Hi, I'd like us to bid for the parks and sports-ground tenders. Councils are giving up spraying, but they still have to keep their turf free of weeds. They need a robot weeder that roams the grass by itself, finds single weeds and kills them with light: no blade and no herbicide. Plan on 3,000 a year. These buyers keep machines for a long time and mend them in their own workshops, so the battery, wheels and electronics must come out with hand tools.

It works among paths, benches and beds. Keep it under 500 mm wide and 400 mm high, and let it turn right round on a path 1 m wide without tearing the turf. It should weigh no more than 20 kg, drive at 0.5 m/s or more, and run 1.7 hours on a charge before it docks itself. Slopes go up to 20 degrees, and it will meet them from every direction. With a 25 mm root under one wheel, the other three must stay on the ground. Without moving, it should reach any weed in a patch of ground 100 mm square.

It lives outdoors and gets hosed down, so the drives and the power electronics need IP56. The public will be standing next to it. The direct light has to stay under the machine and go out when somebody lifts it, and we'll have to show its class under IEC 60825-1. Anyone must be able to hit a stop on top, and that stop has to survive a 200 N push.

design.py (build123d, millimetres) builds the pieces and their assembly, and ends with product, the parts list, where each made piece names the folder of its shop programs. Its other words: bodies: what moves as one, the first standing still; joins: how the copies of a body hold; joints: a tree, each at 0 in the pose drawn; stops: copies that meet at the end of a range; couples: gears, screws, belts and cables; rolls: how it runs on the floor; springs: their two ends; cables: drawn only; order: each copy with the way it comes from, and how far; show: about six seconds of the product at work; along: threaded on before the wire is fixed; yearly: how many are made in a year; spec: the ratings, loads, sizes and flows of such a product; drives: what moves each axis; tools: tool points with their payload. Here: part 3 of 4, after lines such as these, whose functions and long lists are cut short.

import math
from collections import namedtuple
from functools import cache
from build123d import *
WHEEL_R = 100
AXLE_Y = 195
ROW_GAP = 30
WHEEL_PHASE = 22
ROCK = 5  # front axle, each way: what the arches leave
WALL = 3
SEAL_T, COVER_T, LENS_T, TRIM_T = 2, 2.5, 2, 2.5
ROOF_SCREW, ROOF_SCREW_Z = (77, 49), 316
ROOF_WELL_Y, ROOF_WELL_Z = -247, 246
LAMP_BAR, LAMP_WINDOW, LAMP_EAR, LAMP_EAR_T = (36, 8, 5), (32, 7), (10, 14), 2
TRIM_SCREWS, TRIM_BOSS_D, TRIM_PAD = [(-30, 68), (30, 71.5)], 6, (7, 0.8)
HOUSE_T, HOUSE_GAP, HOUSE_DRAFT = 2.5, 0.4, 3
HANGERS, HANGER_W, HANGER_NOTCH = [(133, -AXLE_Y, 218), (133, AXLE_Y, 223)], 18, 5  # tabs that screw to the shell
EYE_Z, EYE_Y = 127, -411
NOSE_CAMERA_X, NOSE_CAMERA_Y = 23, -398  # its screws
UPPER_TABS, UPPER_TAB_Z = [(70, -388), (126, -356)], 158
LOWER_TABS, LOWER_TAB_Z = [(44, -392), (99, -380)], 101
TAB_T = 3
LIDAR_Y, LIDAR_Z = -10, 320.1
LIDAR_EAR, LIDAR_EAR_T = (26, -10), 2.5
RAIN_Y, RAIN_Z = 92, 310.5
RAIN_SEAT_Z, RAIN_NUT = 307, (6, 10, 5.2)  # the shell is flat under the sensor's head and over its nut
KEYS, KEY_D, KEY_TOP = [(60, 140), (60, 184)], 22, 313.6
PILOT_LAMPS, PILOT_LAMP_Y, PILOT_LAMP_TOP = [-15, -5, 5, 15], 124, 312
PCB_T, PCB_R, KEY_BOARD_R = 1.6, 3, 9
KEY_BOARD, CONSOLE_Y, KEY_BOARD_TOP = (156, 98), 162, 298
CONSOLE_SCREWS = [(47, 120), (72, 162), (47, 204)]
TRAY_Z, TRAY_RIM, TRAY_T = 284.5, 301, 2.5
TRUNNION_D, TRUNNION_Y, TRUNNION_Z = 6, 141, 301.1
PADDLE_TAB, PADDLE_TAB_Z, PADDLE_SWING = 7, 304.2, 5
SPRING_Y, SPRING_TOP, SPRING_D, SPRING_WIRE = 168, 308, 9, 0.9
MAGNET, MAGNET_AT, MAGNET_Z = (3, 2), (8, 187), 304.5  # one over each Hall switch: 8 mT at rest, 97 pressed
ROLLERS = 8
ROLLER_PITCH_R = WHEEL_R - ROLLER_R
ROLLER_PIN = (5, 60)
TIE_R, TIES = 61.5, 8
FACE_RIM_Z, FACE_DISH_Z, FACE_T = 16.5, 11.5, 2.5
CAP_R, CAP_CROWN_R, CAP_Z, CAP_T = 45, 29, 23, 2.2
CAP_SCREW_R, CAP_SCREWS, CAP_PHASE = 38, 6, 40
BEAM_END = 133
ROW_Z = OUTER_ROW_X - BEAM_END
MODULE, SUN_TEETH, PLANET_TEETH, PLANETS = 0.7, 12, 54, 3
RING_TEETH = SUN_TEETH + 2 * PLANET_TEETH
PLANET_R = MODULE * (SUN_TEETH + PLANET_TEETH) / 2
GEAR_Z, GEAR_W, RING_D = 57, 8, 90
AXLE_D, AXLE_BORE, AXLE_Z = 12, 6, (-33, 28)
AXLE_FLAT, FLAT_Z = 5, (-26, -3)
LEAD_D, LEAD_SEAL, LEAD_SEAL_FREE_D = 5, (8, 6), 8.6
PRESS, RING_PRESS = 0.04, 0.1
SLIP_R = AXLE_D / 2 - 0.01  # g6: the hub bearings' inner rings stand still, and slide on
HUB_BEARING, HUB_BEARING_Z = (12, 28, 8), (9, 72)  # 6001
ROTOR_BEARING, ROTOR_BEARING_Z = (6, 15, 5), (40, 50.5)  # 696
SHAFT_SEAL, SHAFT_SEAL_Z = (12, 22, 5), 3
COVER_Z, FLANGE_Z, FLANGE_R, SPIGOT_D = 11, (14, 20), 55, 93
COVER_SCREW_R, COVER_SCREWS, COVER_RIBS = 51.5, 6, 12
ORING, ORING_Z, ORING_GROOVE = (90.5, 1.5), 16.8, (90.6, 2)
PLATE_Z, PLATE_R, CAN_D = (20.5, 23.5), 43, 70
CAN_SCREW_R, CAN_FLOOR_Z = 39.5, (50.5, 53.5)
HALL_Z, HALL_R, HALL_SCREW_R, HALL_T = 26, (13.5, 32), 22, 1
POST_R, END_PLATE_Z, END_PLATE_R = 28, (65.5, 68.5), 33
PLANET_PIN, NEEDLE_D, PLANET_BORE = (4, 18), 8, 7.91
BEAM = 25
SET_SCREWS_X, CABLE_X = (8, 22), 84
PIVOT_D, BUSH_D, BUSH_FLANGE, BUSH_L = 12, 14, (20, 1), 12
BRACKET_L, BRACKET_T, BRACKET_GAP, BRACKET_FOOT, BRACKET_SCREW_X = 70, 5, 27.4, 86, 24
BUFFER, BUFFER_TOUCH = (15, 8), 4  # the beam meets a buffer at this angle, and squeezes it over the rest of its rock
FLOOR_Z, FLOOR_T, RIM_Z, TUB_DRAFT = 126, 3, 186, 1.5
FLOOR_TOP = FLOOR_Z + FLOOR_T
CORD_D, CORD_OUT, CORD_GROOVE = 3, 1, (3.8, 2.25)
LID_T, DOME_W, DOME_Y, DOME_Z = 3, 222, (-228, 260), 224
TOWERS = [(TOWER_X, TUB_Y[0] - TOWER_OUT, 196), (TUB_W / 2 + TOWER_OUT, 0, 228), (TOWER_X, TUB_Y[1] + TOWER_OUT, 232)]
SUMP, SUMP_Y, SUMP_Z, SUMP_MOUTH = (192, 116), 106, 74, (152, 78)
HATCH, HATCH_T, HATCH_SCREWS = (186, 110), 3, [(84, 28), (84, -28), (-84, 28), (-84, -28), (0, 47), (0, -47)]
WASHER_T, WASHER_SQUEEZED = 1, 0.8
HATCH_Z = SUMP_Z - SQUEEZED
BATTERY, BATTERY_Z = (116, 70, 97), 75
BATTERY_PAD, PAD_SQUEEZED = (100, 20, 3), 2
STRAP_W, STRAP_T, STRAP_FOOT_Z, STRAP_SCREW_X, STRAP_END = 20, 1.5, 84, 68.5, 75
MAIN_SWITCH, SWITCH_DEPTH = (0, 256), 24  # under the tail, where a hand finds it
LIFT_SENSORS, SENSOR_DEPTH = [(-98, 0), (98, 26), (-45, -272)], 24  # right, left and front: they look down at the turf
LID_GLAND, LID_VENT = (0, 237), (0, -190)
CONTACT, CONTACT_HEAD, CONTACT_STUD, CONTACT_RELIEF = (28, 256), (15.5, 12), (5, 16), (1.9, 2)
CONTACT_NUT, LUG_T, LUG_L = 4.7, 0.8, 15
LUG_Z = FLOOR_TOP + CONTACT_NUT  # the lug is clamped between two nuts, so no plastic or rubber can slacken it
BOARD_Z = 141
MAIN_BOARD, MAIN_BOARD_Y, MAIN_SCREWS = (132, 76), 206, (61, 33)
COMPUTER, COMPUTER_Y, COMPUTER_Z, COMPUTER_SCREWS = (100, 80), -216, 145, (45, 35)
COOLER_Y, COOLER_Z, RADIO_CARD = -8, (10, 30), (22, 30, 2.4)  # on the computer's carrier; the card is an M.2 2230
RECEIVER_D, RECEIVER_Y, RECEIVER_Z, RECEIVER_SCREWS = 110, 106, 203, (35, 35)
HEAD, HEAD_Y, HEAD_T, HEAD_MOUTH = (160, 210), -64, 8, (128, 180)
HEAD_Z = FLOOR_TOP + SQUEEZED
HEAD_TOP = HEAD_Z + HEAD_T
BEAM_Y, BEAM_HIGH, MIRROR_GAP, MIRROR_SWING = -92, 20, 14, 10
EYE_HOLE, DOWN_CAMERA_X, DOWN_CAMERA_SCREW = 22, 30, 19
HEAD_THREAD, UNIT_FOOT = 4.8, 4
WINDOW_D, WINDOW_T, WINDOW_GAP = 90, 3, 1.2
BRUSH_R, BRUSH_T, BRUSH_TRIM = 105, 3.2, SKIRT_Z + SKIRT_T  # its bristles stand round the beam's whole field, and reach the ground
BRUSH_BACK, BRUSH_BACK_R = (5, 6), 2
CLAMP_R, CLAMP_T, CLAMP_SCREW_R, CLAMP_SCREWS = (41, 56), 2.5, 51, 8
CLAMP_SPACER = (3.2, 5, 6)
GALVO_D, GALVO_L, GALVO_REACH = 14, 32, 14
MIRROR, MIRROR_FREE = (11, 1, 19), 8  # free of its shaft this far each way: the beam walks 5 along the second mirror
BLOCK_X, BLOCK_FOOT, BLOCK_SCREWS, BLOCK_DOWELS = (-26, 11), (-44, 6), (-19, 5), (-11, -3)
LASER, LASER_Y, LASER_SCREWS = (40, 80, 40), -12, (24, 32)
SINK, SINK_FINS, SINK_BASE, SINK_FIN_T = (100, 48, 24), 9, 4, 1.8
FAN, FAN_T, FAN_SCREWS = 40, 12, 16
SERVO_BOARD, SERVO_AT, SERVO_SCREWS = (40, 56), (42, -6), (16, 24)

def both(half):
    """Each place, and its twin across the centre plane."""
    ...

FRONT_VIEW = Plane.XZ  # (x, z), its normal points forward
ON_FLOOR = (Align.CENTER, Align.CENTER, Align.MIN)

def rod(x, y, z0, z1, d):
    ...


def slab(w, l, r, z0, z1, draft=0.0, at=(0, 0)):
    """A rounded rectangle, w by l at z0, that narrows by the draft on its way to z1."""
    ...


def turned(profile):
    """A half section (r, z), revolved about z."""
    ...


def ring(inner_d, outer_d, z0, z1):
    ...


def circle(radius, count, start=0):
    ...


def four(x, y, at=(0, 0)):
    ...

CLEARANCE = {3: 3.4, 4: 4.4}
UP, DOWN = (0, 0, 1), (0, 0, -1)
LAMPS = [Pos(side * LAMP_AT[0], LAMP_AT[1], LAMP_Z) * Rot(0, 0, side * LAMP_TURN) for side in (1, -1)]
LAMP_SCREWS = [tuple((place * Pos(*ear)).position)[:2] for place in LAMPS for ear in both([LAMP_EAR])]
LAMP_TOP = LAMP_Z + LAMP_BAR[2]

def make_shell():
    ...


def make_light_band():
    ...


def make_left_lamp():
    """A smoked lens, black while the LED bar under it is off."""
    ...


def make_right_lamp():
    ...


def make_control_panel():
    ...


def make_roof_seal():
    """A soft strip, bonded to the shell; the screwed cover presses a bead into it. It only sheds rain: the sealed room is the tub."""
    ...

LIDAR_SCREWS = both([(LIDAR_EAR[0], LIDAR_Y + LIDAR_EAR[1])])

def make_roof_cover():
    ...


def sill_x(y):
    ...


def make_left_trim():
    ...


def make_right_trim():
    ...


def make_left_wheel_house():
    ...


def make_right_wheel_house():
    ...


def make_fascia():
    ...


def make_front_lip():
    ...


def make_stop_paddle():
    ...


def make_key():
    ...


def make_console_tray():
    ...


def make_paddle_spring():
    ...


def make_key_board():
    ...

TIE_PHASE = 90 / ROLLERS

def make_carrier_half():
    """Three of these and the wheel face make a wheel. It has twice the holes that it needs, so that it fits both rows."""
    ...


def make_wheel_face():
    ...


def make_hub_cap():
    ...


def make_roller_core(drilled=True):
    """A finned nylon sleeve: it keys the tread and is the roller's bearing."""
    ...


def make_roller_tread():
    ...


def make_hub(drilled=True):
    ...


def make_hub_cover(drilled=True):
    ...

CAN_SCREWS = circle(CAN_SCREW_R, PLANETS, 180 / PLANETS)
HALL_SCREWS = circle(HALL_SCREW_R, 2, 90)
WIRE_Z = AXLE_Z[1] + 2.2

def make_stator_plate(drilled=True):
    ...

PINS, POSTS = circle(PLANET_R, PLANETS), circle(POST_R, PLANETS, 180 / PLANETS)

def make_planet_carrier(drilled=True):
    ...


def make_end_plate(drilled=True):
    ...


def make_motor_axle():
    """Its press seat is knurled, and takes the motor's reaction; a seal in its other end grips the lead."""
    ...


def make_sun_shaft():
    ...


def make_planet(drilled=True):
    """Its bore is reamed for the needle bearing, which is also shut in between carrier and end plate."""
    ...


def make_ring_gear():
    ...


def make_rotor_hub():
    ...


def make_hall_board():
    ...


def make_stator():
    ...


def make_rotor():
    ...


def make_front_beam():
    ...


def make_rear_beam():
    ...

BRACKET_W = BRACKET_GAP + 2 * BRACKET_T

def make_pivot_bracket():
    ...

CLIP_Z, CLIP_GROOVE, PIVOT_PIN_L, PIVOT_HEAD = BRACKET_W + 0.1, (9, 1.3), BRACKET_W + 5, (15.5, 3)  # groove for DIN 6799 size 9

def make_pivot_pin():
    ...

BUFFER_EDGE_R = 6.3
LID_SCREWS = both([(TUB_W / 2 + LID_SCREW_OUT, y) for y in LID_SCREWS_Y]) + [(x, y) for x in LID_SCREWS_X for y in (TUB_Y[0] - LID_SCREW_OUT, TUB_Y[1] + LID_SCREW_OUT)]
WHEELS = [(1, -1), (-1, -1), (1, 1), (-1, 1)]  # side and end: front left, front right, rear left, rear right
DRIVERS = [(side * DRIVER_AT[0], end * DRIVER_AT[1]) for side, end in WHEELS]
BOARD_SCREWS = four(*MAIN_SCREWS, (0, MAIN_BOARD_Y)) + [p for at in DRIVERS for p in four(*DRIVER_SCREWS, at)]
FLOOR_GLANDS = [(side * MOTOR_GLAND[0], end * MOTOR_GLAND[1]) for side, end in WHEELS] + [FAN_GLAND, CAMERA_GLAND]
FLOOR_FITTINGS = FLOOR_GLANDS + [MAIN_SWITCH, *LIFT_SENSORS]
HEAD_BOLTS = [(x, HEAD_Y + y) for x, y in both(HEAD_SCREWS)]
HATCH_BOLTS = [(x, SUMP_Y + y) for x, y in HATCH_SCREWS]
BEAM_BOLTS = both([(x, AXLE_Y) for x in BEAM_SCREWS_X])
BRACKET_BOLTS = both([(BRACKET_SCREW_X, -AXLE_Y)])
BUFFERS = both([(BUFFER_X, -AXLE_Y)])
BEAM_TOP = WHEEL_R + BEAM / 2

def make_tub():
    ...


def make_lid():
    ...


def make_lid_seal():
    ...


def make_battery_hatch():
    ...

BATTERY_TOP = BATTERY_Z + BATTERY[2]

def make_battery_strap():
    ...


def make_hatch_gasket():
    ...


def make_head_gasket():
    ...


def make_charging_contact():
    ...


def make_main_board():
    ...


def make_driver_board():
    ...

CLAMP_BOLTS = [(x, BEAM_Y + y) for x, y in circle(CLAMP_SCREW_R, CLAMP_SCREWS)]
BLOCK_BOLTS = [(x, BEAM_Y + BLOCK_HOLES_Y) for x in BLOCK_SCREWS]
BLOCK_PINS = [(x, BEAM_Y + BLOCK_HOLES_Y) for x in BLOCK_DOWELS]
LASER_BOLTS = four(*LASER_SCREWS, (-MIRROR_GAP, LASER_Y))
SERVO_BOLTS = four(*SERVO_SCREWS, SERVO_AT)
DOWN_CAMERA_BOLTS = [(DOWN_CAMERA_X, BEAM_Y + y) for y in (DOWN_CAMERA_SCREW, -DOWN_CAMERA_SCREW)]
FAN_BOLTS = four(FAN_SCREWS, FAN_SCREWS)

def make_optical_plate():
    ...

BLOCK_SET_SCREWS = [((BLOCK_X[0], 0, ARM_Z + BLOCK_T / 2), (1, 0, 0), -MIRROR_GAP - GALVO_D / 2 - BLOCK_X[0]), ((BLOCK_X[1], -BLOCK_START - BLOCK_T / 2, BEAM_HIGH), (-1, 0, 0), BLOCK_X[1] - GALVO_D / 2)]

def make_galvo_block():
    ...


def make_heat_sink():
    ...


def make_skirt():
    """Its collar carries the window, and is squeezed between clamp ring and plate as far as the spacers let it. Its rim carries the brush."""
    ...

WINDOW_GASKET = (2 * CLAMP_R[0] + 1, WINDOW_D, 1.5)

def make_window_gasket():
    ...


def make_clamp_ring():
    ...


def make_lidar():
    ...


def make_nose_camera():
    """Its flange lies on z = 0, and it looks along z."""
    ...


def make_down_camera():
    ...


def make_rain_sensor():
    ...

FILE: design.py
def make_led_bar():
    """It shines along z, through a window in the shell."""
    w, l, high = LAMP_BAR
    with BuildPart() as bar:
        add([slab(w, l, 2, 0, high), slab(2 * LAMP_EAR[0] + 7, LAMP_EAR[1] + 3.5, 3, high - LAMP_EAR_T, high, at=(0, (LAMP_EAR[1] + 3.5) / 2))])
        with Locations((0, 0, high)):
            with GridLocations(7, 0, 4, 1):
                Box(3.5, 3.5, 0.8, align=ON_FLOOR)
        add([rod(x, y, 0, high, CLEARANCE[3]) for x, y in both([LAMP_EAR])], mode=Mode.SUBTRACT)
    return bar.part


def make_light_pipe():
    return rod(0, 0, KEY_BOARD_TOP + 1.5 - PILOT_LAMP_TOP, 0, 3)


def make_battery():
    """30 cells of 18650 in a sleeve, under their protection board."""
    w, l, high = BATTERY
    with BuildPart() as pack:
        with BuildSketch(Plane.XZ):
            with Locations((0, high / 2 - 1.5)):
                with GridLocations(19.4, 18.8, 6, 5):
                    Circle(9.3)
                Rectangle(w - 16, high - 16)
        extrude(amount=l / 2 - 2, both=True)
        for y in (l / 2 - 4, 4 - l / 2):
            add(FRONT_VIEW * slab(w, high, 5, y - 4, y + 4, at=(0, high / 2)))
        add(slab(w - 10, l - 8, 0, high - 5, high))
    return pack.part


def make_computer():
    """As sold: a fan lies sunk in its heat sink, and a radio card under its carrier."""
    root, top = COOLER_Z
    with BuildPart() as computer:
        add(slab(*COMPUTER, 3, 0, PCB_T))
        add(slab(70, 45, 1, PCB_T, root, at=(0, COOLER_Y)))
        with Locations((0, COOLER_Y, root)):
            with GridLocations(6, 0, 11, 1):
                Box(2, 41, top - root, align=ON_FLOOR)
        add(slab(FAN, COMPUTER[1], 0, top - FAN_T, top), mode=Mode.SUBTRACT)
        add(Pos(0, COOLER_Y, top) * Rot(180, 0, 0) * make_fan())
        add(slab(*RADIO_CARD[:2], 1, -RADIO_CARD[2], 0))
        with Locations((0, COMPUTER[1] / 2 - 9, PCB_T)):
            with GridLocations(19, 0, 4, 1):
                Box(15, 17, 13, align=ON_FLOOR)  # power, USB and serial sockets
        add([rod(x, y, 0, PCB_T, 3.2) for x, y in four(*COMPUTER_SCREWS)], mode=Mode.SUBTRACT)
    return computer.part


def make_receiver():
    with BuildPart() as receiver:
        add([rod(0, 0, 0, PCB_T, RECEIVER_D), rod(0, 0, PCB_T, 8, 80), rod(0, 0, 8, 14, 62), slab(40, 30, 1, -6, 0)])
        add([rod(x, y, 0, PCB_T, 3.2) for x, y in four(*RECEIVER_SCREWS)], mode=Mode.SUBTRACT)
    return receiver.part


def make_light_source():
    w, l, high = LASER
    with BuildPart() as source:
        add([slab(w, l, 2, 0, high), slab(2 * LASER_SCREWS[0] + 8, l, 3, 0, UNIT_FOOT)])
        add(FRONT_VIEW * rod(0, BEAM_HIGH, l / 2, l / 2 + 14, 14))
        add([rod(x, y, 0, UNIT_FOOT, CLEARANCE[3]) for x, y in four(*LASER_SCREWS)], mode=Mode.SUBTRACT)
    return source.part


def make_galvo():
    """The origin is where the beam meets the mirror."""
    top = GALVO_REACH + GALVO_L
    return turned([(1.55, GALVO_REACH), (GALVO_D / 2, GALVO_REACH), (GALVO_D / 2, top), (0, top), (0, top - 6), (1.55, top - 6)])


def make_galvo_rotor():
    with BuildPart() as rotor:
        add(rod(0, 0, MIRROR_FREE, GALVO_REACH + GALVO_L - 6.05, 3))
        add(slab(MIRROR[0], MIRROR[1] + 0.04, 0, 0, MIRROR[2] - MIRROR_FREE), mode=Mode.SUBTRACT)
    return rotor.part


def make_mirror():
    return slab(*MIRROR[:2], 0, -MIRROR_FREE, MIRROR[2] - MIRROR_FREE)


def make_wire_sleeve():
    return turned([(1.65, 0), (2.25, 0), (2.25, 0.8), (2.02, 0.8), (2.02, 7), (1.65, 7)])


def make_servo_board():
    with BuildPart() as unit:
        add([slab(*SERVO_BOARD, 2, 0, UNIT_FOOT), slab(SERVO_BOARD[0] - 16, SERVO_BOARD[1] - 4, 1, UNIT_FOOT, 18)])
        add([rod(x, y, 0, UNIT_FOOT, CLEARANCE[3]) for x, y in four(*SERVO_SCREWS)], mode=Mode.SUBTRACT)
    return unit.part


def make_fan():
    with BuildPart() as fan:
        add(slab(FAN, FAN, 3, 0, FAN_T) - rod(0, 0, 0, FAN_T, FAN - 2))
        add(rod(0, 0, 0, FAN_T - 1, 20))
        with PolarLocations(0, 4):
            Box(FAN - 1, 1.6, 2, align=ON_FLOOR, rotation=(0, 0, 22.5))
            Box(FAN - 1, 1.6, 2, align=ON_FLOOR, rotation=(0, 0, -22.5))
        with Locations((0, 0, FAN_T / 2 + 0.5)):
            with PolarLocations(13.5, 7):
                Box(9, 9, 0.8, rotation=(35, 0, 0))
        add([rod(x, y, 0, FAN_T, CLEARANCE[3]) for x, y in four(FAN_SCREWS, FAN_SCREWS)], mode=Mode.SUBTRACT)
    return fan.part


def make_skirt_brush():
    """Its tips lie on z = 0."""
    with BuildPart() as brush:
        with BuildSketch(Plane.XZ) as section:
            with Locations((BRUSH_R, BRUSH_TRIM)):
                Rectangle(*BRUSH_BACK, align=(Align.CENTER, Align.MIN))
                Rectangle(BRUSH_T, BRUSH_TRIM, align=(Align.CENTER, Align.MAX))
            fillet(section.vertices().group_by(Axis.Y)[-1], BRUSH_BACK_R)
        revolve(axis=Axis.Z)
    return brush.part


def make_bush():
    return turned([(PIVOT_D / 2 + 0.02, BUSH_FLANGE[1]), (BUSH_FLANGE[0] / 2, BUSH_FLANGE[1]), (BUSH_FLANGE[0] / 2, 0), ((BUSH_D + PRESS) / 2, 0),
                   ((BUSH_D + PRESS) / 2, BUSH_FLANGE[1] - BUSH_L), (PIVOT_D / 2 + 0.02, BUSH_FLANGE[1] - BUSH_L)])


def make_buffer():
    return turned([(0, 8), (2, 8), (2, 0), (BUFFER[0] / 2, 0), (BUFFER_EDGE_R, -BUFFER[1]), (0, -BUFFER[1])])


def make_ring_terminal():
    with BuildPart() as terminal:
        add([ring(5.3, 10, 0, LUG_T), slab(6, 4, 0, 0, LUG_T, at=(6.5, 0))])
        add(Plane.YZ * rod(0, 2, 8, LUG_L, 4))
    return terminal.part


def make_main_switch():
    with BuildPart() as switch:
        add([hexagon(17, 0, 3), rod(0, 0, -12, 0, 12), rod(0, 0, -SWITCH_DEPTH, -12, 10)])
        add([slab(5, 1.6, 0, 3, 6), slab(16, 3, 1.4, 6, 20)])  # its key
    return switch.part


def make_lift_sensor():
    with BuildPart() as sensor:
        add([hexagon(17, 0, 4), rod(0, 0, 4, 14, 12), rod(0, 0, -12, 0, 12), rod(0, 0, -SENSOR_DEPTH, -12, 10)])
        add(rod(0, 0, 13, 14, 9), mode=Mode.SUBTRACT)  # its lens lies behind the rim
    return sensor.part


def make_vent():
    with BuildPart() as vent:
        add([hexagon(17, 0, 4), rod(0, 0, 4, 7, 15), rod(0, 0, -10, 0, 12)])
        add(rod(0, 0, -10, 3, 6), mode=Mode.SUBTRACT)
    return vent.part


# ================================================================ standard parts
HEADS = {"ISO4762": {3: (5.5, 3), 4: (7, 4), 5: (8.5, 5)}, "ISO7380": {3: (5.7, 1.65), 4: (7.6, 2.2), 5: (9.5, 2.75)}, "TAPPING": {2.9: (5.5, 2.4), 3.9: (7.4, 3.2)}}


def hexagon(across_flats, z0, z1):
    with BuildPart() as bar:
        with BuildSketch(Plane.XY.offset(z0)):
            RegularPolygon(across_flats / 2, 6, major_radius=False)
        extrude(amount=z1 - z0)
    return bar.part

@cache
def screw(name):
    kind, size = name.split()
    d, length = (float(v) for v in size.lstrip("M").split("x"))
    if kind == "ISO4026":
        return turned([(0, 0), (d / 2, 0), (d / 2, 0.12 * d - length), (0.38 * d, -length), (0, -length)]) - hexagon(d / 2, -0.4 * length, 0)
    wide, high = HEADS[kind][d]
    point = (0.8 * d, 0.1 * d) if kind == "TAPPING" else (0.12 * d, 0.38 * d)
    crown = {"ISO4762": [(wide / 2, 0.9 * high), (0.45 * wide, high)], "ISO7380": [(wide / 2, 0.15 * high), (0.4 * wide, 0.6 * high), (0.2 * wide, high)], "TAPPING": [(wide / 2, 0.58 * high), (0.33 * wide, high)]}[kind]
    with BuildPart() as fastener:
        add(turned([(0, -length), (point[1], -length), (d / 2, point[0] - length), (d / 2, 0), (wide / 2, 0), *crown, (0, high)]))
        add(hexagon((0.75 if kind == "ISO4762" else 0.6) * d, 0.45 * high, high), mode=Mode.SUBTRACT)
    return fastener.part


def insert(d, length):
    return ring(d, d + 1, -length, 0)


def nut(d, across_flats, high):
    return hexagon(across_flats, 0, high) - rod(0, 0, 0, high, d)


def dowel(d, length):
    return turned([(0, 0), (0.4 * d, 0), (d / 2, 0.1 * d), (d / 2, length - 0.1 * d), (0.4 * d, length), (0, length)])


def bearing_rings(bore, outside, width):
    split = bore + 0.32 * (outside - bore)
    inner, outer = ring(bore, split, 0, width), ring(split + 0.6, outside, 0, width)
    return [chamfer([e for e in r.edges().filter_by(GeomType.CIRCLE) if abs(2 * e.radius - d) < 0.01], 0.3) for r, d in ((inner, bore), (outer, outside))]


def make_gland():
    with BuildPart() as gland:
        add([hexagon(15, 0, 3.5), turned([(0, -8), (6, -8), (6, 5.5), (8.4, 5.5), (8.3, 16), (6, 22), (0, 22)])])
        add(rod(0, 0, -8, 22, 6.5), mode=Mode.SUBTRACT)
    return gland.part


def make_e_clip():
    with BuildPart() as clip:
        add(ring(CLIP_GROOVE[0], 18.5, 0, 1.1))
        Box(20, 7.6, 3, align=(Align.MIN, Align.CENTER, Align.CENTER), mode=Mode.SUBTRACT)
    return clip.part


# ================================================================ where the copies stand
def at(x, y, z, way=UP, x_way=None):
    return Plane((x, y, z), x_dir=x_way, z_dir=way).location


def on(points, z, way=UP):
    return [at(x, y, z, way) for x, y in points]


def within(frames, places):
    return [frame * place for frame in frames for place in places]


MOTORS = [at(side * BEAM_END, end * AXLE_Y, WHEEL_R, (side, 0, 0), (0, side, 0)) for side, end in WHEELS]
HUBS = [motor * Rot(0, 0, WHEEL_PHASE) for motor in MOTORS]
ROWS = [Pos(0, 0, ROW_Z), Pos(0, 0, ROW_Z - ROW_GAP) * Rot(0, 0, 2 * TIE_PHASE)]
HALVES = [ROWS[0] * Rot(180, 0, 0), ROWS[1], ROWS[1] * Rot(180, 0, 0)]
ROLLER_PLACES = within(within(HUBS, ROWS), [Rot(0, 0, k * 360 / ROLLERS) * at(ROLLER_PITCH_R, 0, 0, (0, 1, 0), (1, 0, 0)) for k in range(ROLLERS)])
PLANET_PLACES = within(MOTORS, [Rot(0, 0, k * 360 / PLANETS) * Pos(PLANET_R, 0, GEAR_Z) for k in range(PLANETS)])
PIVOT = Pos(0, -AXLE_Y, WHEEL_R)
PIVOT_START = at(0, -AXLE_Y - BRACKET_W / 2, WHEEL_R, (0, 1, 0))
MIRROR_Z = HEAD_TOP + BEAM_HIGH
GALVOS = [at(-MIRROR_GAP, BEAM_Y, MIRROR_Z, UP, (1, -1, 0)), at(0, BEAM_Y, MIRROR_Z, (0, -1, 0), (1, 0, -1))]
BLOCK = Pos(0, BEAM_Y, HEAD_TOP)
DRIVER_PLACES = [Pos(x, y, BOARD_Z) * Rot(0, 0, 0 if y > 0 else 180) for x, y in DRIVERS]
MAIN_PLACE = Pos(0, MAIN_BOARD_Y, BOARD_Z)
KEY_PLACE = Pos(0, CONSOLE_Y, KEY_BOARD_TOP - PCB_T)
CLAMP_Z = HEAD_Z - CLAMP_SPACER[2] - CLAMP_T
FAN_Z = HEAD_Z - SINK[2] - FAN_T

SCREWS = {  # name: size, places. The metric ones go in with thread locker
    "Cap screw": ("ISO7380 M4x10", within(HUBS, on(circle(CAP_SCREW_R, CAP_SCREWS, CAP_PHASE), ROW_Z + FACE_DISH_Z + CAP_T))),
    "Carrier screw": ("TAPPING 3.9x55", within(HUBS, on(circle(TIE_R, TIES, TIE_PHASE), ROW_Z - 1.5 * ROW_GAP, DOWN))),
    "Cover screw": ("ISO4762 M3x8", within(HUBS, on(circle(COVER_SCREW_R, COVER_SCREWS), COVER_Z, DOWN))),
    "Can screw": ("ISO7380 M3x8", within(MOTORS, on(CAN_SCREWS, PLATE_Z[0], DOWN))),
    "End plate screw": ("ISO7380 M3x8", within(MOTORS, on(POSTS, END_PLATE_Z[1]))),
    "Hall screw": ("ISO7380 M3x5", within(MOTORS, on(HALL_SCREWS, HALL_Z + HALL_T))),
    "Axle set screw": ("ISO4026 M5x8", [at(side * (BEAM_END - x), end * AXLE_Y, WHEEL_R - AXLE_FLAT - 8, DOWN) for side, end in WHEELS for x in SET_SCREWS_X]),
    "Bracket screw": ("ISO7380 M5x14", on(BRACKET_BOLTS, FLOOR_Z - BRACKET_T, DOWN)),
    "Beam screw": ("ISO4762 M5x35", on(BEAM_BOLTS, BEAM_TOP - BEAM, DOWN)),
    "Hatch screw": ("ISO7380 M4x12", on(HATCH_BOLTS, HATCH_Z - HATCH_T, DOWN)),
    "Strap screw": ("TAPPING 3.9x9.5", on(both([(STRAP_SCREW_X, SUMP_Y)]), STRAP_FOOT_Z + STRAP_T)),
    "Head screw": ("ISO4762 M4x14", on(HEAD_BOLTS, HEAD_TOP)),
    "Board screw": ("TAPPING 2.9x9.5", on(BOARD_SCREWS, BOARD_Z + PCB_T) + on(four(*COMPUTER_SCREWS, (0, COMPUTER_Y)), COMPUTER_Z + PCB_T)),
    "Receiver screw": ("TAPPING 2.9x9.5", on(four(*RECEIVER_SCREWS, (0, RECEIVER_Y)), RECEIVER_Z, DOWN)),
    "Lid screw": ("TAPPING 3.9x13", on(LID_SCREWS, RIM_Z + LID_T)),
    "Shell screw": ("ISO4762 M4x10", [at(x, y, z - WALL, DOWN) for x, y, z in both(TOWERS)]),
    "Console screw": ("TAPPING 2.9x22", on(both(CONSOLE_SCREWS), TRAY_Z, DOWN)),
    "Roof screw": ("TAPPING 2.9x13", on(both([ROOF_SCREW]), ROOF_SCREW_Z)),
    "Well screw": ("TAPPING 2.9x9.5", on([(0, ROOF_WELL_Y)], ROOF_WELL_Z - COVER_T, DOWN)),
    "Lidar screw": ("TAPPING 2.9x13", on(LIDAR_SCREWS, LIDAR_Z + LIDAR_EAR_T)),
    "Fascia screw": ("ISO7380 M4x10", on(both(UPPER_TABS), UPPER_TAB_Z, DOWN)),
    "House screw": ("ISO7380 M4x10", [at(x, y, z - TAB_T, DOWN) for x, y, z in both(HANGERS)]),
    "Trim screw": ("TAPPING 2.9x13", [at(side * (sill_x(y) - HOUSE_T - TRIM_PAD[1]), y, z, (-side, 0, 0)) for side in (1, -1) for y, z in TRIM_SCREWS]),
    "Lamp screw": ("TAPPING 2.9x9.5", on(LAMP_SCREWS, LAMP_TOP - LAMP_EAR_T, DOWN)),
    "Lip screw": ("TAPPING 3.9x13", on(both(LOWER_TABS), LOWER_TAB_Z + TAB_T)),
    "Camera screw": ("TAPPING 2.9x9.5", [at(x, NOSE_CAMERA_Y + 2, EYE_Z, (0, 1, 0)) for x in (NOSE_CAMERA_X, -NOSE_CAMERA_X)]),
    "Clamp screw": ("ISO7380 M3x12", on(CLAMP_BOLTS, CLAMP_Z, DOWN)),
    "Block screw": ("ISO4762 M3x10", on(BLOCK_BOLTS, HEAD_TOP + BLOCK_FOOT[1])),
    "Galvo set screw": ("ISO4026 M3x4", [BLOCK * at(*(Vector(p) + Vector(way) * (wall - 4)), -Vector(way)) for p, way, wall in BLOCK_SET_SCREWS]),
    "Unit screw": ("ISO4762 M3x8", on(LASER_BOLTS + SERVO_BOLTS + DOWN_CAMERA_BOLTS, HEAD_TOP + UNIT_FOOT)),
    "Fan screw": ("ISO4762 M3x40", on(FAN_BOLTS, FAN_Z, DOWN)),
}


def screws(name):
    size, places = SCREWS[name]
    return [place * screw(size) for place in places]


def each(places, piece):
    return [place * piece for place in places]


if __name__ == "__main__":
    hub_inner, hub_outer = bearing_rings(*HUB_BEARING)
    rotor_inner, rotor_outer = bearing_rings(*ROTOR_BEARING)
    hub_bearings = within(MOTORS, [Pos(0, 0, z) for z in HUB_BEARING_Z])
    rotor_bearings = within(MOTORS, [Pos(0, 0, z) for z in ROTOR_BEARING_Z])
    assembly = Compound(children=[
        Location() * make_tub(),  # Tub-1
        Location() * make_lid(),  # Lid-1
        Pos(0, 0, RIM_Z - CORD_GROOVE[1] + CORD_D / 2) * make_lid_seal(),  # Lid seal-1
        Location() * make_shell(),  # Shell-1
        Location() * make_light_band(),  # Light band-1
        Location() * make_left_lamp(),  # Left lamp-1
        Location() * make_right_lamp(),  # Right lamp-1
        Location() * make_left_trim(),  # Left trim-1
        Location() * make_right_trim(),  # Right trim-1
        Location() * make_left_wheel_house(),  # Left wheel house-1
        Location() * make_right_wheel_house(),  # Right wheel house-1
        *each(LAMPS, make_led_bar()),  # LED bar
        Location() * make_fascia(),  # Fascia-1
        Location() * make_front_lip(),  # Front lip-1
        at(0, NOSE_CAMERA_Y, EYE_Z, (0, -1, 0), (1, 0, 0)) * make_nose_camera(),  # Nose camera-1
        Location() * make_roof_seal(),  # Roof seal-1
        Location() * make_roof_cover(),  # Roof cover-1
        Pos(0, LIDAR_Y, LIDAR_Z) * make_lidar(),  # Lidar-1
        Pos(0, RAIN_Y, RAIN_Z) * make_rain_sensor(),  # Rain sensor-1
        Pos(0, RAIN_Y, RAIN_SEAT_Z - RAIN_NUT[2]) * nut(*RAIN_NUT),  # Rain nut-1
        Location() * make_control_panel(),  # Control panel-1
        *each([Pos(x, PILOT_LAMP_Y, PILOT_LAMP_TOP) for x in PILOT_LAMPS], make_light_pipe()),  # Light pipe
        *each(on(both(KEYS), KEY_BOARD_TOP), make_key()),  # Key
        Location() * make_stop_paddle(),  # Stop paddle-1
        *each(on(both([MAGNET_AT]), MAGNET_Z), rod(0, 0, 0, MAGNET[1], MAGNET[0])),  # Stop magnet
        Pos(0, SPRING_Y, TRAY_Z + TRAY_T) * make_paddle_spring(),  # Paddle spring-1
        KEY_PLACE * make_key_board(),  # Key board-1
        Location() * make_console_tray(),  # Console tray-1
        *each(within(HUBS, ROWS[:1]), make_wheel_face()),  # Wheel face
        *each(within(HUBS, HALVES), make_carrier_half()),  # Carrier half
        *each(within(HUBS, ROWS[:1]), make_hub_cap()),  # Hub cap
        *each(ROLLER_PLACES, make_roller_tread()),  # Roller tread
        *each(ROLLER_PLACES, make_roller_core()),  # Roller core
        *each(within(ROLLER_PLACES, [Pos(0, 0, -ROLLER_PIN[1] / 2)]), dowel(*ROLLER_PIN)),  # Roller pin
        *each(HUBS, make_hub()),  # Hub
        *each(HUBS, make_hub_cover()),  # Hub cover
        *each(within(MOTORS, [Pos(0, 0, ORING_Z)]), Solid.make_torus((ORING[0] + ORING[1]) / 2, ORING[1] / 2)),  # Cover O-ring
        *each(within(MOTORS, [Pos(0, 0, SHAFT_SEAL_Z)]), ring(2 * SLIP_R, SHAFT_SEAL[1], 0, SHAFT_SEAL[2])),  # Shaft seal
        *each(hub_bearings, hub_inner),  # Hub bearing inner
        *each(hub_bearings, hub_outer),  # Hub bearing outer
        *each(MOTORS, make_ring_gear()),  # Ring gear
        *each(PLANET_PLACES, make_planet()),  # Planet
        *each(PLANET_PLACES, ring(PLANET_PIN[0] + 0.02, NEEDLE_D, 0, GEAR_W)),  # Needle bearing
        *each(within(MOTORS, on(PINS, CAN_FLOOR_Z[0])), dowel(*PLANET_PIN)),  # Planet pin
        *each(MOTORS, make_sun_shaft()),  # Sun shaft
        *each(rotor_bearings, rotor_inner),  # Rotor bearing inner
        *each(rotor_bearings, rotor_outer),  # Rotor bearing outer
        *each(MOTORS, make_rotor_hub()),  # Rotor hub
        *each(MOTORS, make_rotor()),  # Rotor
        *each(MOTORS, make_stator()),  # Stator
        *each(within(MOTORS, [Pos(0, 0, HALL_Z)]), make_hall_board()),  # Hall board
        *each(MOTORS, make_stator_plate()),  # Stator plate
        *each(within(MOTORS, [at(way * 13.45, 0, WIRE_Z, (-way, 0, 0)) for way in (1, -1)]), make_wire_sleeve()),  # Wire sleeve
        *each(MOTORS, make_planet_carrier()),  # Planet carrier
        *each(MOTORS, make_end_plate()),  # End plate
        *each(MOTORS, make_motor_axle()),  # Motor axle
        *each(within(MOTORS, [Pos(0, 0, AXLE_Z[0])]), ring(LEAD_D, LEAD_SEAL_FREE_D, 0, LEAD_SEAL[1])),  # Lead seal
        PIVOT * make_front_beam(),  # Front beam-1
        Pos(0, AXLE_Y, WHEEL_R) * make_rear_beam(),  # Rear beam-1
        PIVOT * make_pivot_bracket(),  # Pivot bracket-1
        *each([PIVOT * at(0, way * BEAM / 2, 0, (0, way, 0)) for way in (-1, 1)], make_bush()),  # Pivot bush
        PIVOT_START * make_pivot_pin(),  # Pivot pin-1
        PIVOT_START * Pos(0, 0, CLIP_Z + 0.05) * make_e_clip(),  # Pivot clip-1
        *each(on(BUFFERS, FLOOR_Z), make_buffer()),  # Buffer
        Pos(0, SUMP_Y, 0) * make_battery_hatch(),  # Battery hatch-1
        Pos(0, SUMP_Y, HATCH_Z) * make_hatch_gasket(),  # Hatch gasket-1
        Pos(0, SUMP_Y, BATTERY_Z) * make_battery(),  # Battery-1
        Pos(0, SUMP_Y, BATTERY_TOP) * slab(*BATTERY_PAD[:2], 0, 0, BATTERY_PAD[2]),  # Battery pad-1
        Pos(0, SUMP_Y, 0) * make_battery_strap(),  # Battery strap-1
        *each(on(both([CONTACT]), FLOOR_Z - WASHER_SQUEEZED), make_charging_contact()),  # Charging contact
        *each(on(both([CONTACT]), FLOOR_Z, DOWN), ring(5.1, 15, 0, WASHER_T)),  # Contact washer
        *each([at(x, y, LUG_Z, UP, (x, 0, 0)) for x, y in both([CONTACT])], make_ring_terminal()),  # Ring terminal
        *each(on(both([CONTACT]), FLOOR_TOP) + on(both([CONTACT]), LUG_Z + LUG_T), nut(5, 8, CONTACT_NUT)),  # Contact nut
        *each(on(FLOOR_GLANDS, FLOOR_Z - WASHER_SQUEEZED, DOWN) + on([LID_GLAND], DOME_Z + WASHER_SQUEEZED), make_gland()),  # Gland
        Pos(*LID_VENT, DOME_Z + WASHER_SQUEEZED) * make_vent(),  # Vent-1
        at(*MAIN_SWITCH, FLOOR_Z - WASHER_SQUEEZED, DOWN, (0, 1, 0)) * make_main_switch(),  # Main switch-1
        *each(on(LIFT_SENSORS, FLOOR_Z - WASHER_SQUEEZED, DOWN), make_lift_sensor()),  # Lift sensor
        *each(on(FLOOR_FITTINGS, FLOOR_Z, DOWN) + on([LID_GLAND, LID_VENT], DOME_Z), ring(12, 17, 0, WASHER_T)),  # Gland washer
        *each(on(FLOOR_FITTINGS, FLOOR_TOP) + on([LID_GLAND, LID_VENT], DOME_Z - LID_T, DOWN), nut(12, 18, 6)),  # Gland nut
        MAIN_PLACE * make_main_board(),  # Main board-1
        *each(DRIVER_PLACES, make_driver_board()),  # Driver board
        Pos(0, COMPUTER_Y, COMPUTER_Z) * make_computer(),  # Computer-1
        Pos(0, RECEIVER_Y, RECEIVER_Z) * make_receiver(),  # Receiver-1
        Pos(0, 0, HEAD_Z) * make_optical_plate(),  # Optical plate-1
        Pos(0, HEAD_Y, FLOOR_TOP) * make_head_gasket(),  # Head gasket-1
        BLOCK * make_galvo_block(),  # Galvo block-1
        *each(on(BLOCK_PINS, HEAD_TOP - 5), dowel(3, 10)),  # Block dowel
        *each(GALVOS, make_galvo()),  # Galvo
        *each(GALVOS, make_galvo_rotor()),  # Galvo rotor
        *each(GALVOS, make_mirror()),  # Mirror
        Pos(*SERVO_AT, HEAD_TOP) * make_servo_board(),  # Galvo driver-1
        Pos(-MIRROR_GAP, LASER_Y, HEAD_TOP) * make_light_source(),  # Light source-1
        Pos(DOWN_CAMERA_X, BEAM_Y, HEAD_TOP) * make_down_camera(),  # Down camera-1
        Pos(0, BEAM_Y, HEAD_Z - WINDOW_GASKET[2]) * make_window_gasket(),  # Window gasket-1
        Pos(0, BEAM_Y, HEAD_Z - WINDOW_GAP) * rod(0, 0, -WINDOW_T, 0, WINDOW_D),  # Window-1
        Pos(0, BEAM_Y, HEAD_Z) * make_skirt(),  # Skirt-1
        Pos(0, BEAM_Y, 0) * make_skirt_brush(),  # Skirt brush-1
        *each(on(CLAMP_BOLTS, HEAD_Z, DOWN), ring(*CLAMP_SPACER[:2], 0, CLAMP_SPACER[2])),  # Clamp spacer
        Pos(0, BEAM_Y, CLAMP_Z) * make_clamp_ring(),  # Clamp ring-1
        Pos(0, 0, HEAD_Z) * make_heat_sink(),  # Heat sink-1
        Pos(0, 0, FAN_Z) * make_fan(),  # Fan-1
        *each(on(HEAD_BOLTS, HEAD_Z) + on(HATCH_BOLTS, SUMP_Z, DOWN) + on(BUFFERS, FLOOR_Z, DOWN) + [at(*t, DOWN) for t in both(TOWERS + HANGERS)] + on(both(UPPER_TABS), UPPER_TAB_Z + TAB_T, DOWN), insert(4, 8)),  # Insert M4
        *each(on(BRACKET_BOLTS, FLOOR_Z, DOWN) + on(BEAM_BOLTS, BEAM_TOP, DOWN), insert(5, 10)),  # Insert M5
        *screws("Cap screw"),  # Cap screw
        *screws("Carrier screw"),  # Carrier screw
        *screws("Cover screw"),  # Cover screw
        *screws("Can screw"),  # Can screw
        *screws("End plate screw"),  # End plate screw
        *screws("Hall screw"),  # Hall screw
        *screws("Axle set screw"),  # Axle set screw
        *screws("Bracket screw"),  # Bracket screw
        *screws("Beam screw"),  # Beam screw
        *screws("Hatch screw"),  # Hatch screw
        *screws("Strap screw"),  # Strap screw
        *screws("Head screw"),  # Head screw
        *screws("Board screw"),  # Board screw
        *screws("Receiver screw"),  # Receiver screw
        *screws("Lid screw"),  # Lid screw
        *screws("Shell screw"),  # Shell screw
        *screws("Console screw"),  # Console screw
        *screws("Roof screw"),  # Roof screw
        *screws("Well screw"),  # Well screw
        *screws("Lidar screw"),  # Lidar screw
        *screws("Fascia screw"),  # Fascia screw
        *screws("House screw"),  # House screw
        *screws("Trim screw"),  # Trim screw
        *screws("Lamp screw"),  # Lamp screw
        *screws("Lip screw"),  # Lip screw
        *screws("Camera screw"),  # Camera screw
        *screws("Clamp screw"),  # Clamp screw
        *screws("Block screw"),  # Block screw
        *screws("Galvo set screw"),  # Galvo set screw
        *screws("Unit screw"),  # Unit screw
        *screws("Fan screw"),  # Fan screw
    ])


# ================================================================ the product
def named(piece, first, count=1):
    return [f"{piece}-{k}" for k in range(first, first + count)]


def share(piece, wheel, count=1):
    """The copies of a piece that belong to one wheel."""
    return named(piece, wheel * count + 1, count)


def all_of(name):
    return named(name, 1, len(SCREWS[name][1]))


def put(copies, way=None, travel=60):
    return {"put": [copies] if isinstance(copies, str) else copies, **({"from": list(way), "travel": travel} if way else {})}


def group(name, *steps):
    return {"group": name, "steps": list(steps)}


def spot(place, x=0, y=0, z=0):
    return [round(v, 3) for v in (place * Pos(x, y, z)).position]


def axis_of(place):
    return [round(v, 6) for v in place.z_axis.direction]


WHEEL_NAMES = ["front left", "front right", "rear left", "rear right"]
FORWARD, BACKWARD = (0, -1, 0), (0, 1, 0)
bodies = {"chassis": ["Tub-1"], "front axle": ["Front beam-1", *named("Pivot bush", 1, 2)], "stop paddle": ["Stop paddle-1", *named("Stop magnet", 1, 2)],
          "mirror 1": ["Galvo rotor-1", "Mirror-1"], "mirror 2": ["Galvo rotor-2", "Mirror-2"]}
joints = [{"name": "axle rock", "type": "hinge", "on": "chassis", "moves": "front axle", "at": spot(PIVOT), "axis": [0, 1, 0], "range": [-ROCK, ROCK],
           "lifted": True},
          {"name": "stop", "type": "hinge", "on": "chassis", "moves": "stop paddle", "at": [0, TRUNNION_Y, TRUNNION_Z], "axis": [-1, 0, 0], "range": [0, PADDLE_SWING]}]
drives, couples, joins, wheel_steps = [], [], [], []
for k, aim in enumerate(["aim along", "aim across"]):
    joints.append({"name": aim, "type": "hinge", "on": "chassis", "moves": f"mirror {k + 1}", "at": spot(GALVOS[k]), "axis": axis_of(GALVOS[k]), "range": [-MIRROR_SWING, MIRROR_SWING]})
    drives.append({"joint": aim, "by": [f"Galvo-{k + 1}", f"Galvo rotor-{k + 1}"], "rated": 0.002, "peak": 0.004, "speed": 2000})
    joins.append([f"Mirror-{k + 1}", f"Galvo rotor-{k + 1}", "glue"])

for w, ((side, end), wheel) in enumerate(zip(WHEELS, WHEEL_NAMES)):
    one = lambda piece: f"{piece}-{w + 1}"
    outward, inward, carrier = (side, 0, 0), (-side, 0, 0), "front axle" if end < 0 else "chassis"
    hub_inners, hub_outers, rotor_inners, rotor_outers = (share(f"{kind} bearing {part}", w, 2) for kind in ("Hub", "Rotor") for part in ("inner", "outer"))
    planets, needles, pins, halves = share("Planet", w, PLANETS), share("Needle bearing", w, PLANETS), share("Planet pin", w, PLANETS), share("Carrier half", w, 3)
    treads, cores, roller_pins = (share(f"Roller {part}", w, 2 * ROLLERS) for part in ("tread", "core", "pin"))
    sleeves = share("Wire sleeve", w, 2)
    fast = {name: share(name, w, len(SCREWS[name][1]) // 4) for name in ("Cap screw", "Carrier screw", "Cover screw", "Can screw", "End plate screw", "Hall screw", "Axle set screw")}
    bodies[carrier] += [*map(one, ["Motor axle", "Lead seal", "Stator plate", "Stator", "Hall board", "Planet carrier", "End plate"]), *sleeves, *hub_inners, *rotor_outers, *pins,
                        *fast["Can screw"], *fast["End plate screw"], *fast["Hall screw"], *fast["Axle set screw"]]
    bodies[f"{wheel} wheel"] = [*map(one, ["Hub", "Hub cover", "Cover O-ring", "Shaft seal", "Ring gear", "Wheel face", "Hub cap"]), *hub_outers, *halves, *roller_pins,
                                *fast["Cap screw"], *fast["Carrier screw"], *fast["Cover screw"]]
    bodies[f"{wheel} rotor"] = [*map(one, ["Sun shaft", "Rotor hub", "Rotor"]), *rotor_inners]
    for part in ("wheel", "rotor"):
        joints.append({"name": f"{wheel} {part}", "type": "hinge", "on": carrier, "moves": f"{wheel} {part}", "at": spot(MOTORS[w], z=ROW_Z - ROW_GAP / 2), "axis": [1, 0, 0]})
    for k, (planet, needle) in enumerate(zip(planets, needles)):
        name = f"{wheel} planet {k + 1}"
        bodies[name] = [planet, needle]
        joints.append({"name": name, "type": "hinge", "on": carrier, "moves": name, "at": spot(PLANET_PLACES[w * PLANETS + k], z=GEAR_W / 2), "axis": [1, 0, 0]})
        couples.append({"follows": name, "drive": f"{wheel} wheel", "ratio": RING_TEETH / PLANET_TEETH, "between": [planet, one("Ring gear")]})
        joins += [[needle, planet, "press"], [pins[k], one("Planet carrier"), "press"]]
    couples.append({"follows": f"{wheel} rotor", "drive": f"{wheel} planet 1", "ratio": -PLANET_TEETH / SUN_TEETH, "between": [one("Sun shaft"), planets[0]]})
    drives.append({"joint": f"{wheel} wheel", "by": [one("Stator"), one("Rotor")], "rated": 2.4, "peak": 6, "speed": 342})
    roller_groups = []
    for k, (tread, core, pin) in enumerate(zip(treads, cores, roller_pins)):
        name, place = f"{wheel} roller {k + 1}", ROLLER_PLACES[w * 2 * ROLLERS + k]
        bodies[name] = [tread, core]
        joints.append({"name": name, "type": "hinge", "on": f"{wheel} wheel", "moves": name, "at": spot(place), "axis": axis_of(place)})
        joins.append([tread, core, "overmould"])
        roller_groups.append(group(name, put(core), put(tread, axis_of(place)), put(pin, axis_of(place))))
    joins += [[one("Motor axle"), one("Stator plate"), "press"], [one("Stator"), one("Stator plate"), "glue"], [one("Rotor"), one("Rotor hub"), "glue"],
              *([copy, one("Stator plate"), "press"] for copy in sleeves), [one("Rotor hub"), one("Sun shaft"), "press"], [one("Ring gear"), one("Hub"), "press"], [one("Shaft seal"), one("Hub cover"), "press"],
              [one("Lead seal"), one("Motor axle"), "press"], [hub_outers[0], one("Hub cover"), "press"], [hub_outers[1], one("Hub"), "press"],
              [rotor_outers[1], one("Planet carrier"), "press"], *([inner, one("Sun shaft"), "press"] for inner in rotor_inners)]
    wheel_steps += [
        group(f"{wheel} bell", put(one("Rotor hub")), put(one("Rotor"), inward)),
        *(group(f"{wheel} planet {k + 1}", put(planets[k]), put(needles[k], outward)) for k in range(PLANETS)),
        group(f"{wheel} stator", put(one("Stator plate")), put(one("Motor axle"), inward), put(one("Hall board"), outward), put(fast["Hall screw"], outward),
              put(sleeves[0], (0, side, 0), 30), {"put": [sleeves[1]], "path": [[0, -side * 8, 0], [side * 40, 0, 0]]},
              put(one("Stator"), outward), put(one("Lead seal"), inward)),
        group(f"{wheel} hub", put(one("Hub")), put([hub_inners[1], hub_outers[1]], inward, 80), put(one("Ring gear"), inward, 80)),
        group(f"{wheel} cover", put(one("Hub cover")), put(one("Cover O-ring"), outward), put([hub_inners[0], hub_outers[0]], outward), put(one("Shaft seal"), inward)),
        group(f"{wheel} motor", put(one("Planet carrier")), put([rotor_inners[1], rotor_outers[1]], inward), put(pins, outward), put(one("Sun shaft"), outward),
              put(f"@{wheel} bell", inward), put([rotor_inners[0], rotor_outers[0]], inward),
              put(f"@{wheel} stator", inward), put(fast["Can screw"], inward), put([f"@{wheel} planet {k + 1}" for k in range(PLANETS)], outward),
              put(one("End plate"), outward), put(fast["End plate screw"], outward), put(f"@{wheel} hub", outward, 90),
              put(f"@{wheel} cover", inward), put(fast["Cover screw"], inward)),
        *roller_groups,
        group(f"{wheel} wheel", put(one("Wheel face")), put(["@" + g["group"] for g in roller_groups[:ROLLERS]], inward), put(halves[0], inward), put(halves[1], inward),
              put(["@" + g["group"] for g in roller_groups[ROLLERS:]], inward), put(halves[2], inward), put(fast["Carrier screw"], inward, 70)),
    ]

head_inserts, floor_inserts, shell_inserts = named("Insert M4", 1, 8), named("Insert M4", 9, 8), named("Insert M4", 17, 14)
joins += [[copy, "Tub-1", "press"] for copy in head_inserts + floor_inserts + named("Insert M5", 1, 6)] + [[copy, "Shell-1", "press"] for copy in shell_inserts]
joins += [[copy, "Shell-1", "glue"] for copy in ["Light band-1", "Left lamp-1", "Right lamp-1", "Left trim-1", "Right trim-1", "Control panel-1"]]
joins += [[copy, "Control panel-1", "glue"] for copy in named("Light pipe", 1, 4)]
joins += [[copy, "Front beam-1", "press"] for copy in named("Pivot bush", 1, 2)]
joins += [[copy, "Optical plate-1", "press"] for copy in named("Block dowel", 1, 2)] + [[copy, "Stop paddle-1", "glue"] for copy in named("Stop magnet", 1, 2)]
joins += [["Roof seal-1", "Shell-1", "glue"], ["Battery pad-1", "Battery-1", "glue"], ["Pivot clip-1", "Pivot pin-1", "snap"], ["Skirt brush-1", "Skirt-1", "snap"]]

order = [
    *wheel_steps,
    group("front axle", put("Front beam-1"), put("Pivot bush-1", FORWARD), put("Pivot bush-2", BACKWARD), put("@front left motor", (1, 0, 0)), put("@front right motor", (-1, 0, 0)),
          put(named("Axle set screw", 1, 4), DOWN)),
    group("rear axle", put("Rear beam-1"), put("@rear left motor", (1, 0, 0)), put("@rear right motor", (-1, 0, 0)), put(named("Axle set screw", 5, 4), DOWN)),
    *(group(f"scanner {k}", put([f"Galvo-{k}", f"Galvo rotor-{k}"]), put(f"Mirror-{k}", way, 20)) for k, way in ((1, DOWN), (2, BACKWARD))),
    group("head", put("Optical plate-1"), put(named("Block dowel", 1, 2), UP), put("Galvo block-1", UP), put(all_of("Block screw"), UP),
          put("@scanner 1", UP), put("@scanner 2", FORWARD), put("Galvo set screw-1", (-1, 0, 0), 20), put("Galvo set screw-2", (1, 0, 0), 20),
          put(["Light source-1", "Galvo driver-1", "Down camera-1"], UP), put(all_of("Unit screw"), UP), put("Heat sink-1", DOWN), put("Fan-1", DOWN), put(all_of("Fan screw"), DOWN)),
    group("skirt", put("Skirt-1"), put("Skirt brush-1", DOWN)),

    group("battery", put("Battery hatch-1"), put("Hatch gasket-1", UP), put("Battery-1", UP), put("Battery pad-1", UP), put("Battery strap-1", UP, 110), put(all_of("Strap screw"), UP, 110)),
    group("lid", put("Lid-1"), put(named("Gland washer", 11, 2), UP), put(["Gland-7", "Vent-1"], UP), put(named("Gland nut", 11, 2), DOWN), put("Receiver-1", DOWN), put(all_of("Receiver screw"), DOWN)),
    group("nose", put("Fascia-1"), put("Front lip-1", DOWN), put(all_of("Lip screw"), UP, 90), put("Nose camera-1", BACKWARD), put(all_of("Camera screw"), BACKWARD)),
    group("paddle", put("Stop paddle-1"), put(named("Stop magnet", 1, 2), DOWN)),
    group("shell", put("Shell-1"), put(shell_inserts, DOWN), put(["Light band-1", "Control panel-1"], UP), put(["Left lamp-1", "Right lamp-1"], UP),
          put(["Rain sensor-1", *named("Light pipe", 1, 4)], UP), put("Rain nut-1", DOWN), put("Roof seal-1", UP), put("Roof cover-1", UP), put(all_of("Roof screw"), UP), put("Well screw-1", DOWN),
          put("Lidar-1", UP), put(all_of("Lidar screw"), UP), put(named("Key", 1, 4), DOWN), put("@paddle", DOWN), put("Key board-1", DOWN), put("Paddle spring-1", DOWN),
          put("Console tray-1", DOWN), put(all_of("Console screw"), DOWN), put(named("LED bar", 1, 2), DOWN), put(all_of("Lamp screw"), DOWN),
          put(["Left wheel house-1", "Right wheel house-1"], DOWN, 180), put(all_of("House screw"), DOWN), put("@nose", (0, -0.8, -0.6), 160), put(all_of("Fascia screw"), DOWN, 100),
          put("Left trim-1", (1, 0, 0)), put("Right trim-1", (-1, 0, 0)), put(named("Trim screw", 1, 2), (-1, 0, 0), 30), put(named("Trim screw", 3, 2), (1, 0, 0), 30)),
    put("Tub-1"), put(head_inserts, UP), put(floor_inserts + named("Insert M5", 1, 6), DOWN), put(named("Gland washer", 1, 10) + named("Contact washer", 1, 2), DOWN),
    put(named("Gland", 1, 6) + named("Charging contact", 1, 2) + named("Buffer", 1, 2) + ["Main switch-1", *named("Lift sensor", 1, 3)], DOWN),
    put(named("Gland nut", 1, 10) + named("Contact nut", 1, 2), UP, 80), put(named("Ring terminal", 1, 2), UP, 80), put(named("Contact nut", 3, 2), UP, 80),
    put("Pivot bracket-1", DOWN), put(all_of("Bracket screw"), DOWN), put("@front axle", DOWN, 120), put("Pivot pin-1", FORWARD, 44), put("Pivot clip-1", DOWN, 40),
    put("@rear axle", DOWN, 120), put(all_of("Beam screw"), DOWN),
    put("Head gasket-1", UP, 80), put("@head", UP, 180), put(all_of("Head screw"), UP, 80),
    put(["Main board-1", "Computer-1", *named("Driver board", 1, 4)], UP), put(all_of("Board screw"), UP), put("@battery", DOWN, 120), put(all_of("Hatch screw"), DOWN),
    put("Window gasket-1", DOWN, 120), put("Window-1", DOWN, 120), put("@skirt", DOWN, 120),
    put(named("Clamp spacer", 1, CLAMP_SCREWS), DOWN, 140), put("Clamp ring-1", DOWN, 140), put(all_of("Clamp screw"), DOWN, 140),
    put("Lid seal-1", UP), put("@lid", UP), put(all_of("Lid screw"), UP), put("@shell", UP, 200), put(all_of("Shell screw"), DOWN, 120),
]
for w, ((side, _), wheel) in enumerate(zip(WHEELS, WHEEL_NAMES)):
    order += [put(f"@{wheel} wheel", (side, 0, 0), 90), put(f"Hub cap-{w + 1}", (side, 0, 0), 30), put(share("Cap screw", w, CAP_SCREWS), (side, 0, 0), 30)]

WHITE, GREEN, BLACK = "#f6f6f3 plastic", "#9fd06a plastic", "#1b1b1d plastic"
MADE = {  # name: material, finish
    "Shell": ("ASA", WHITE), "Fascia": ("ASA", WHITE), "Roof cover": ("ASA", WHITE), "Hub cap": ("ASA", WHITE), "Control panel": ("PC", WHITE),
    "Left wheel house": ("ASA", WHITE), "Right wheel house": ("ASA", WHITE),
    "Front lip": ("ASA", GREEN), "Left trim": ("ASA", GREEN), "Right trim": ("ASA", GREEN), "Roof seal": ("TPE", GREEN),
    "Light band": ("PC", "#d9dae2 plastic"), "Left lamp": ("PC", "#060606 plastic"), "Right lamp": ("PC", "#060606 plastic"),
    "Stop paddle": ("ASA", "#f0605a plastic"), "Key": ("silicone", "#eef3e6 plastic"), "Console tray": ("PC-ABS", BLACK), "Paddle spring": ("stainless steel 304", "stainless steel"),
    "Wheel face": ("PA6-GF30", WHITE), "Carrier half": ("PA6-GF30", WHITE), "Roller core": ("PA6", BLACK), "Roller tread": ("TPU", "#2a2a2a plastic"),
    "Hub": ("aluminium A380", "aluminium"), "Hub cover": ("aluminium A380", "aluminium"), "Stator plate": ("aluminium A380", "aluminium"),
    "Planet carrier": ("aluminium A380", "aluminium"), "End plate": ("aluminium A380", "aluminium"), "Rotor hub": ("aluminium 6061-T6", "aluminium"),
    "Motor axle": ("stainless steel 303", "stainless steel"), "Sun shaft": ("case-hardening steel 16MnCr5", "steel"), "Planet": ("acetal (POM)", WHITE), "Ring gear": ("sintered steel", "steel"),
    "Front beam": ("aluminium 6061-T6", "aluminium"), "Rear beam": ("aluminium 6061-T6", "aluminium"), "Pivot bracket": ("aluminium 6061-T6", "aluminium"),
    "Pivot pin": ("stainless steel 303", "stainless steel"), "Charging contact": ("brass C360", "nickel"),
    "Tub": ("PP-GF30", "#c9cacb plastic"), "Lid": ("PC-ABS", "#c9cacb plastic"), "Battery hatch": ("PP-GF30", "#c9cacb plastic"), "Battery strap": ("stainless steel 304", "stainless steel"),
    "Hatch gasket": ("foam", "black rubber"), "Head gasket": ("foam", "black rubber"), "Window gasket": ("rubber EPDM", "black rubber"), "Skirt": ("rubber EPDM", "black rubber"),
    "Optical plate": ("aluminium 6061-T6", "black anodised aluminium"), "Galvo block": ("aluminium 6061-T6", "black anodised aluminium"),
    "Heat sink": ("aluminium 6063-T6", "black anodised aluminium"), "Clamp ring": ("stainless steel 304", "stainless steel"),
    "Main board": ("FR4", "green plastic"), "Driver board": ("FR4", "green plastic"), "Hall board": ("FR4", "green plastic"), "Key board": ("FR4", "green plastic"),
}
MOTOR = "frameless outer-rotor BLDC motor 66 mm, 21.6 V, 0.26 N m at 1 A, 0.65 N m at 2.5 A"  # 10 to 1 at 94 per cent: 2.4 and 6 N m at the wheel
GALVO = "galvanometer servo motor 14 mm with angle sensor, 12 V 0.5 A"  # 0.004 N m an ampere: 0.002 N m for long, and 0.004 on the driver's whole 1 A
UNITS = {  # name: what is bought, material, finish, grams
    "Stator": (MOTOR, "steel", "copper", 150), "Rotor": (MOTOR, "steel", "steel", 92),
    "Shaft seal": ("radial shaft seal 12x22x5", "rubber NBR", "black rubber", 2), "Needle bearing": ("needle bearing HK0408", "steel", "steel", 2),
    "Pivot bush": ("flanged plain bearing 12x14x12", "acetal (POM)", "dark grey plastic", 1), "Lid seal": ("O-ring cord 3 mm, 50 Shore A, joined", "rubber EPDM", "black rubber", 13),
    "Battery": ("lithium-ion pack 6S5P 21.6 V 17.5 Ah, 20 A, with protection board, thermistor and socket", "steel", "#2f9e5b plastic", 1600),
    "Computer": ("embedded AI computer on carrier 100 x 80 with heat sink and fan, Wi-Fi and Bluetooth card with antenna, 12 V 11 W", "aluminium", "blackened steel", 175),
    "Receiver": ("RTK satellite receiver with disc antenna, 5 V 0.8 W", "FR4", "#dcdcd4 plastic", 130),
    "Lidar": ("360 degree lidar, 5 V 1 W, IP65", "PC", "#101010 plastic", 60), "Nose camera": ("USB camera with M12 lens, 5 V 1 W, IP67", "aluminium", "#101010 plastic", 35),
    "Down camera": ("USB camera with M12 lens and LED ring, 5 V 2 W", "aluminium", "#101010 plastic", 35), "Rain sensor": ("rain sensor with two contacts, on an M6 stem", "PC", "dark grey plastic", 3),
    "Light pipe": ("light pipe 3 x 12.5", "PC", "#a9c4d6 plastic", 0.1), "Light source": ("blue diode laser module 450 nm, 20 W of light, 18 to 26 V 60 W, with driver, thermal cut-out and interlock input", "aluminium", "blackened steel", 340),
    "Galvo": (GALVO, "steel", "steel", 30), "Galvo rotor": (GALVO, "steel", "steel", 2), "Mirror": ("coated scan mirror 11 x 19 x 1", "glass", "chrome", 0.5),
    "Galvo driver": ("two-axis galvanometer driver, 12 V 1 A", "aluminium", "blue plastic", 55),
    "Window": ("coated glass window 90 x 3", "glass", "clear", 48), "Fan": ("fan 40 mm with finger guard, 12 V 2 W, IP68", "PBT-GF30", BLACK, 20),
    "Vent": ("pressure vent M12x1.5", "PA6", BLACK, 3), "Ring terminal": ("ring terminal M5", "copper", "tin", 1),
    "Wire sleeve": ("insulating bush 3.3 x 4 x 7", "PA6", WHITE, 0.05), "Gland washer": ("sealing washer 12 x 17 x 1", "rubber NBR", "black rubber", 0.15),
    "Contact washer": ("sealing washer 5 x 15 x 1", "rubber NBR", "black rubber", 0.2),
    "Planet pin": ("hardened and ground dowel pin ISO 8734 4x18", "bearing steel 100Cr6", "steel", 1.8), "Lead seal": ("cable seal 5 x 8.6 x 6", "silicone", "black rubber", 0.3),
    "Main switch": ("key switch M12 with its key, IP67, 30 V 0.5 A", "stainless steel 304", "stainless steel", 20),
    "LED bar": ("potted LED bar 36 x 8, white, 5 V 0.5 W, IP67", "PC", WHITE, 3),
    "Lift sensor": ("diffuse photoelectric switch M12, PNP, range 130 mm, IP67, 10 to 30 V 20 mA", "stainless steel 304", "stainless steel", 18),
    "Clamp spacer": ("spacer 3.2 x 5 x 6", "stainless steel 304", "stainless steel", 0.5), "Battery pad": ("self-adhesive foam pad 100 x 20 x 3", "foam", "black rubber", 1),
    "Buffer": ("rubber stop buffer 15 x 8 with M4 stud", "rubber NR", "black rubber", 3),
    "Skirt brush": ("light-sealing strip brush, cup ring 210, stainless back 5 x 6, black flame-retardant PA6 bristles 0.15 x 30", "PA6", BLACK, 95),
}
STANDARD = {"Roller pin": "ISO2338 5x60", "Block dowel": "ISO2338 3x10", "Cover O-ring": "ORING 90.5x1.5", "Stop magnet": "MAGNET 3x2",
            "Hub bearing inner": "BEARING 6001", "Hub bearing outer": "BEARING 6001", "Rotor bearing inner": "BEARING 696", "Rotor bearing outer": "BEARING 696", "Pivot clip": "DIN6799 9",
            "Contact nut": "ISO4032 M5", "Rain nut": "ISO4032 M6", "Gland": "GLAND M12", "Gland nut": "ISO4035 M12x1.5", "Insert M4": "INSERT M4x8", "Insert M5": "INSERT M5x10"}
pieces = {name: {"folder": name.lower().replace(" ", "_"), "material": material, "finish": finish} for name, (material, finish) in MADE.items()}
pieces |= {name: {"bought": what, "material": material, "finish": finish, "grams": grams} for name, (what, material, finish, grams) in UNITS.items()}
pieces |= {name: {"bought": what} for name, what in STANDARD.items()} | {name: {"bought": size, "finish": "stainless steel"} for name, (size, _) in SCREWS.items()}
for name in ("Roller pin", "Pivot clip", "Contact nut", "Rain nut"):
    pieces[name]["finish"] = "stainless steel"
for name in ("Cap screw", "Roof screw"):
    pieces[name]["finish"] = "blackened steel"
for name, length in (("Vent", 10), ("Main switch", 12), ("Lift sensor", 12)):
    pieces[name]["threads"] = [{"male": True, "d": 12, "pitch": 1.5, "from": [0, 0, 0], "to": [0, 0, -length]}]
pieces["Buffer"]["threads"] = [{"male": True, "d": 4, "pitch": 0.7, "from": [0, 0, 0], "to": [0, 0, 8]}]
pieces["Rain sensor"]["threads"] = [{"male": True, "d": 6, "pitch": 1, "from": [0, 0, 0], "to": [0, 0, -12]}]
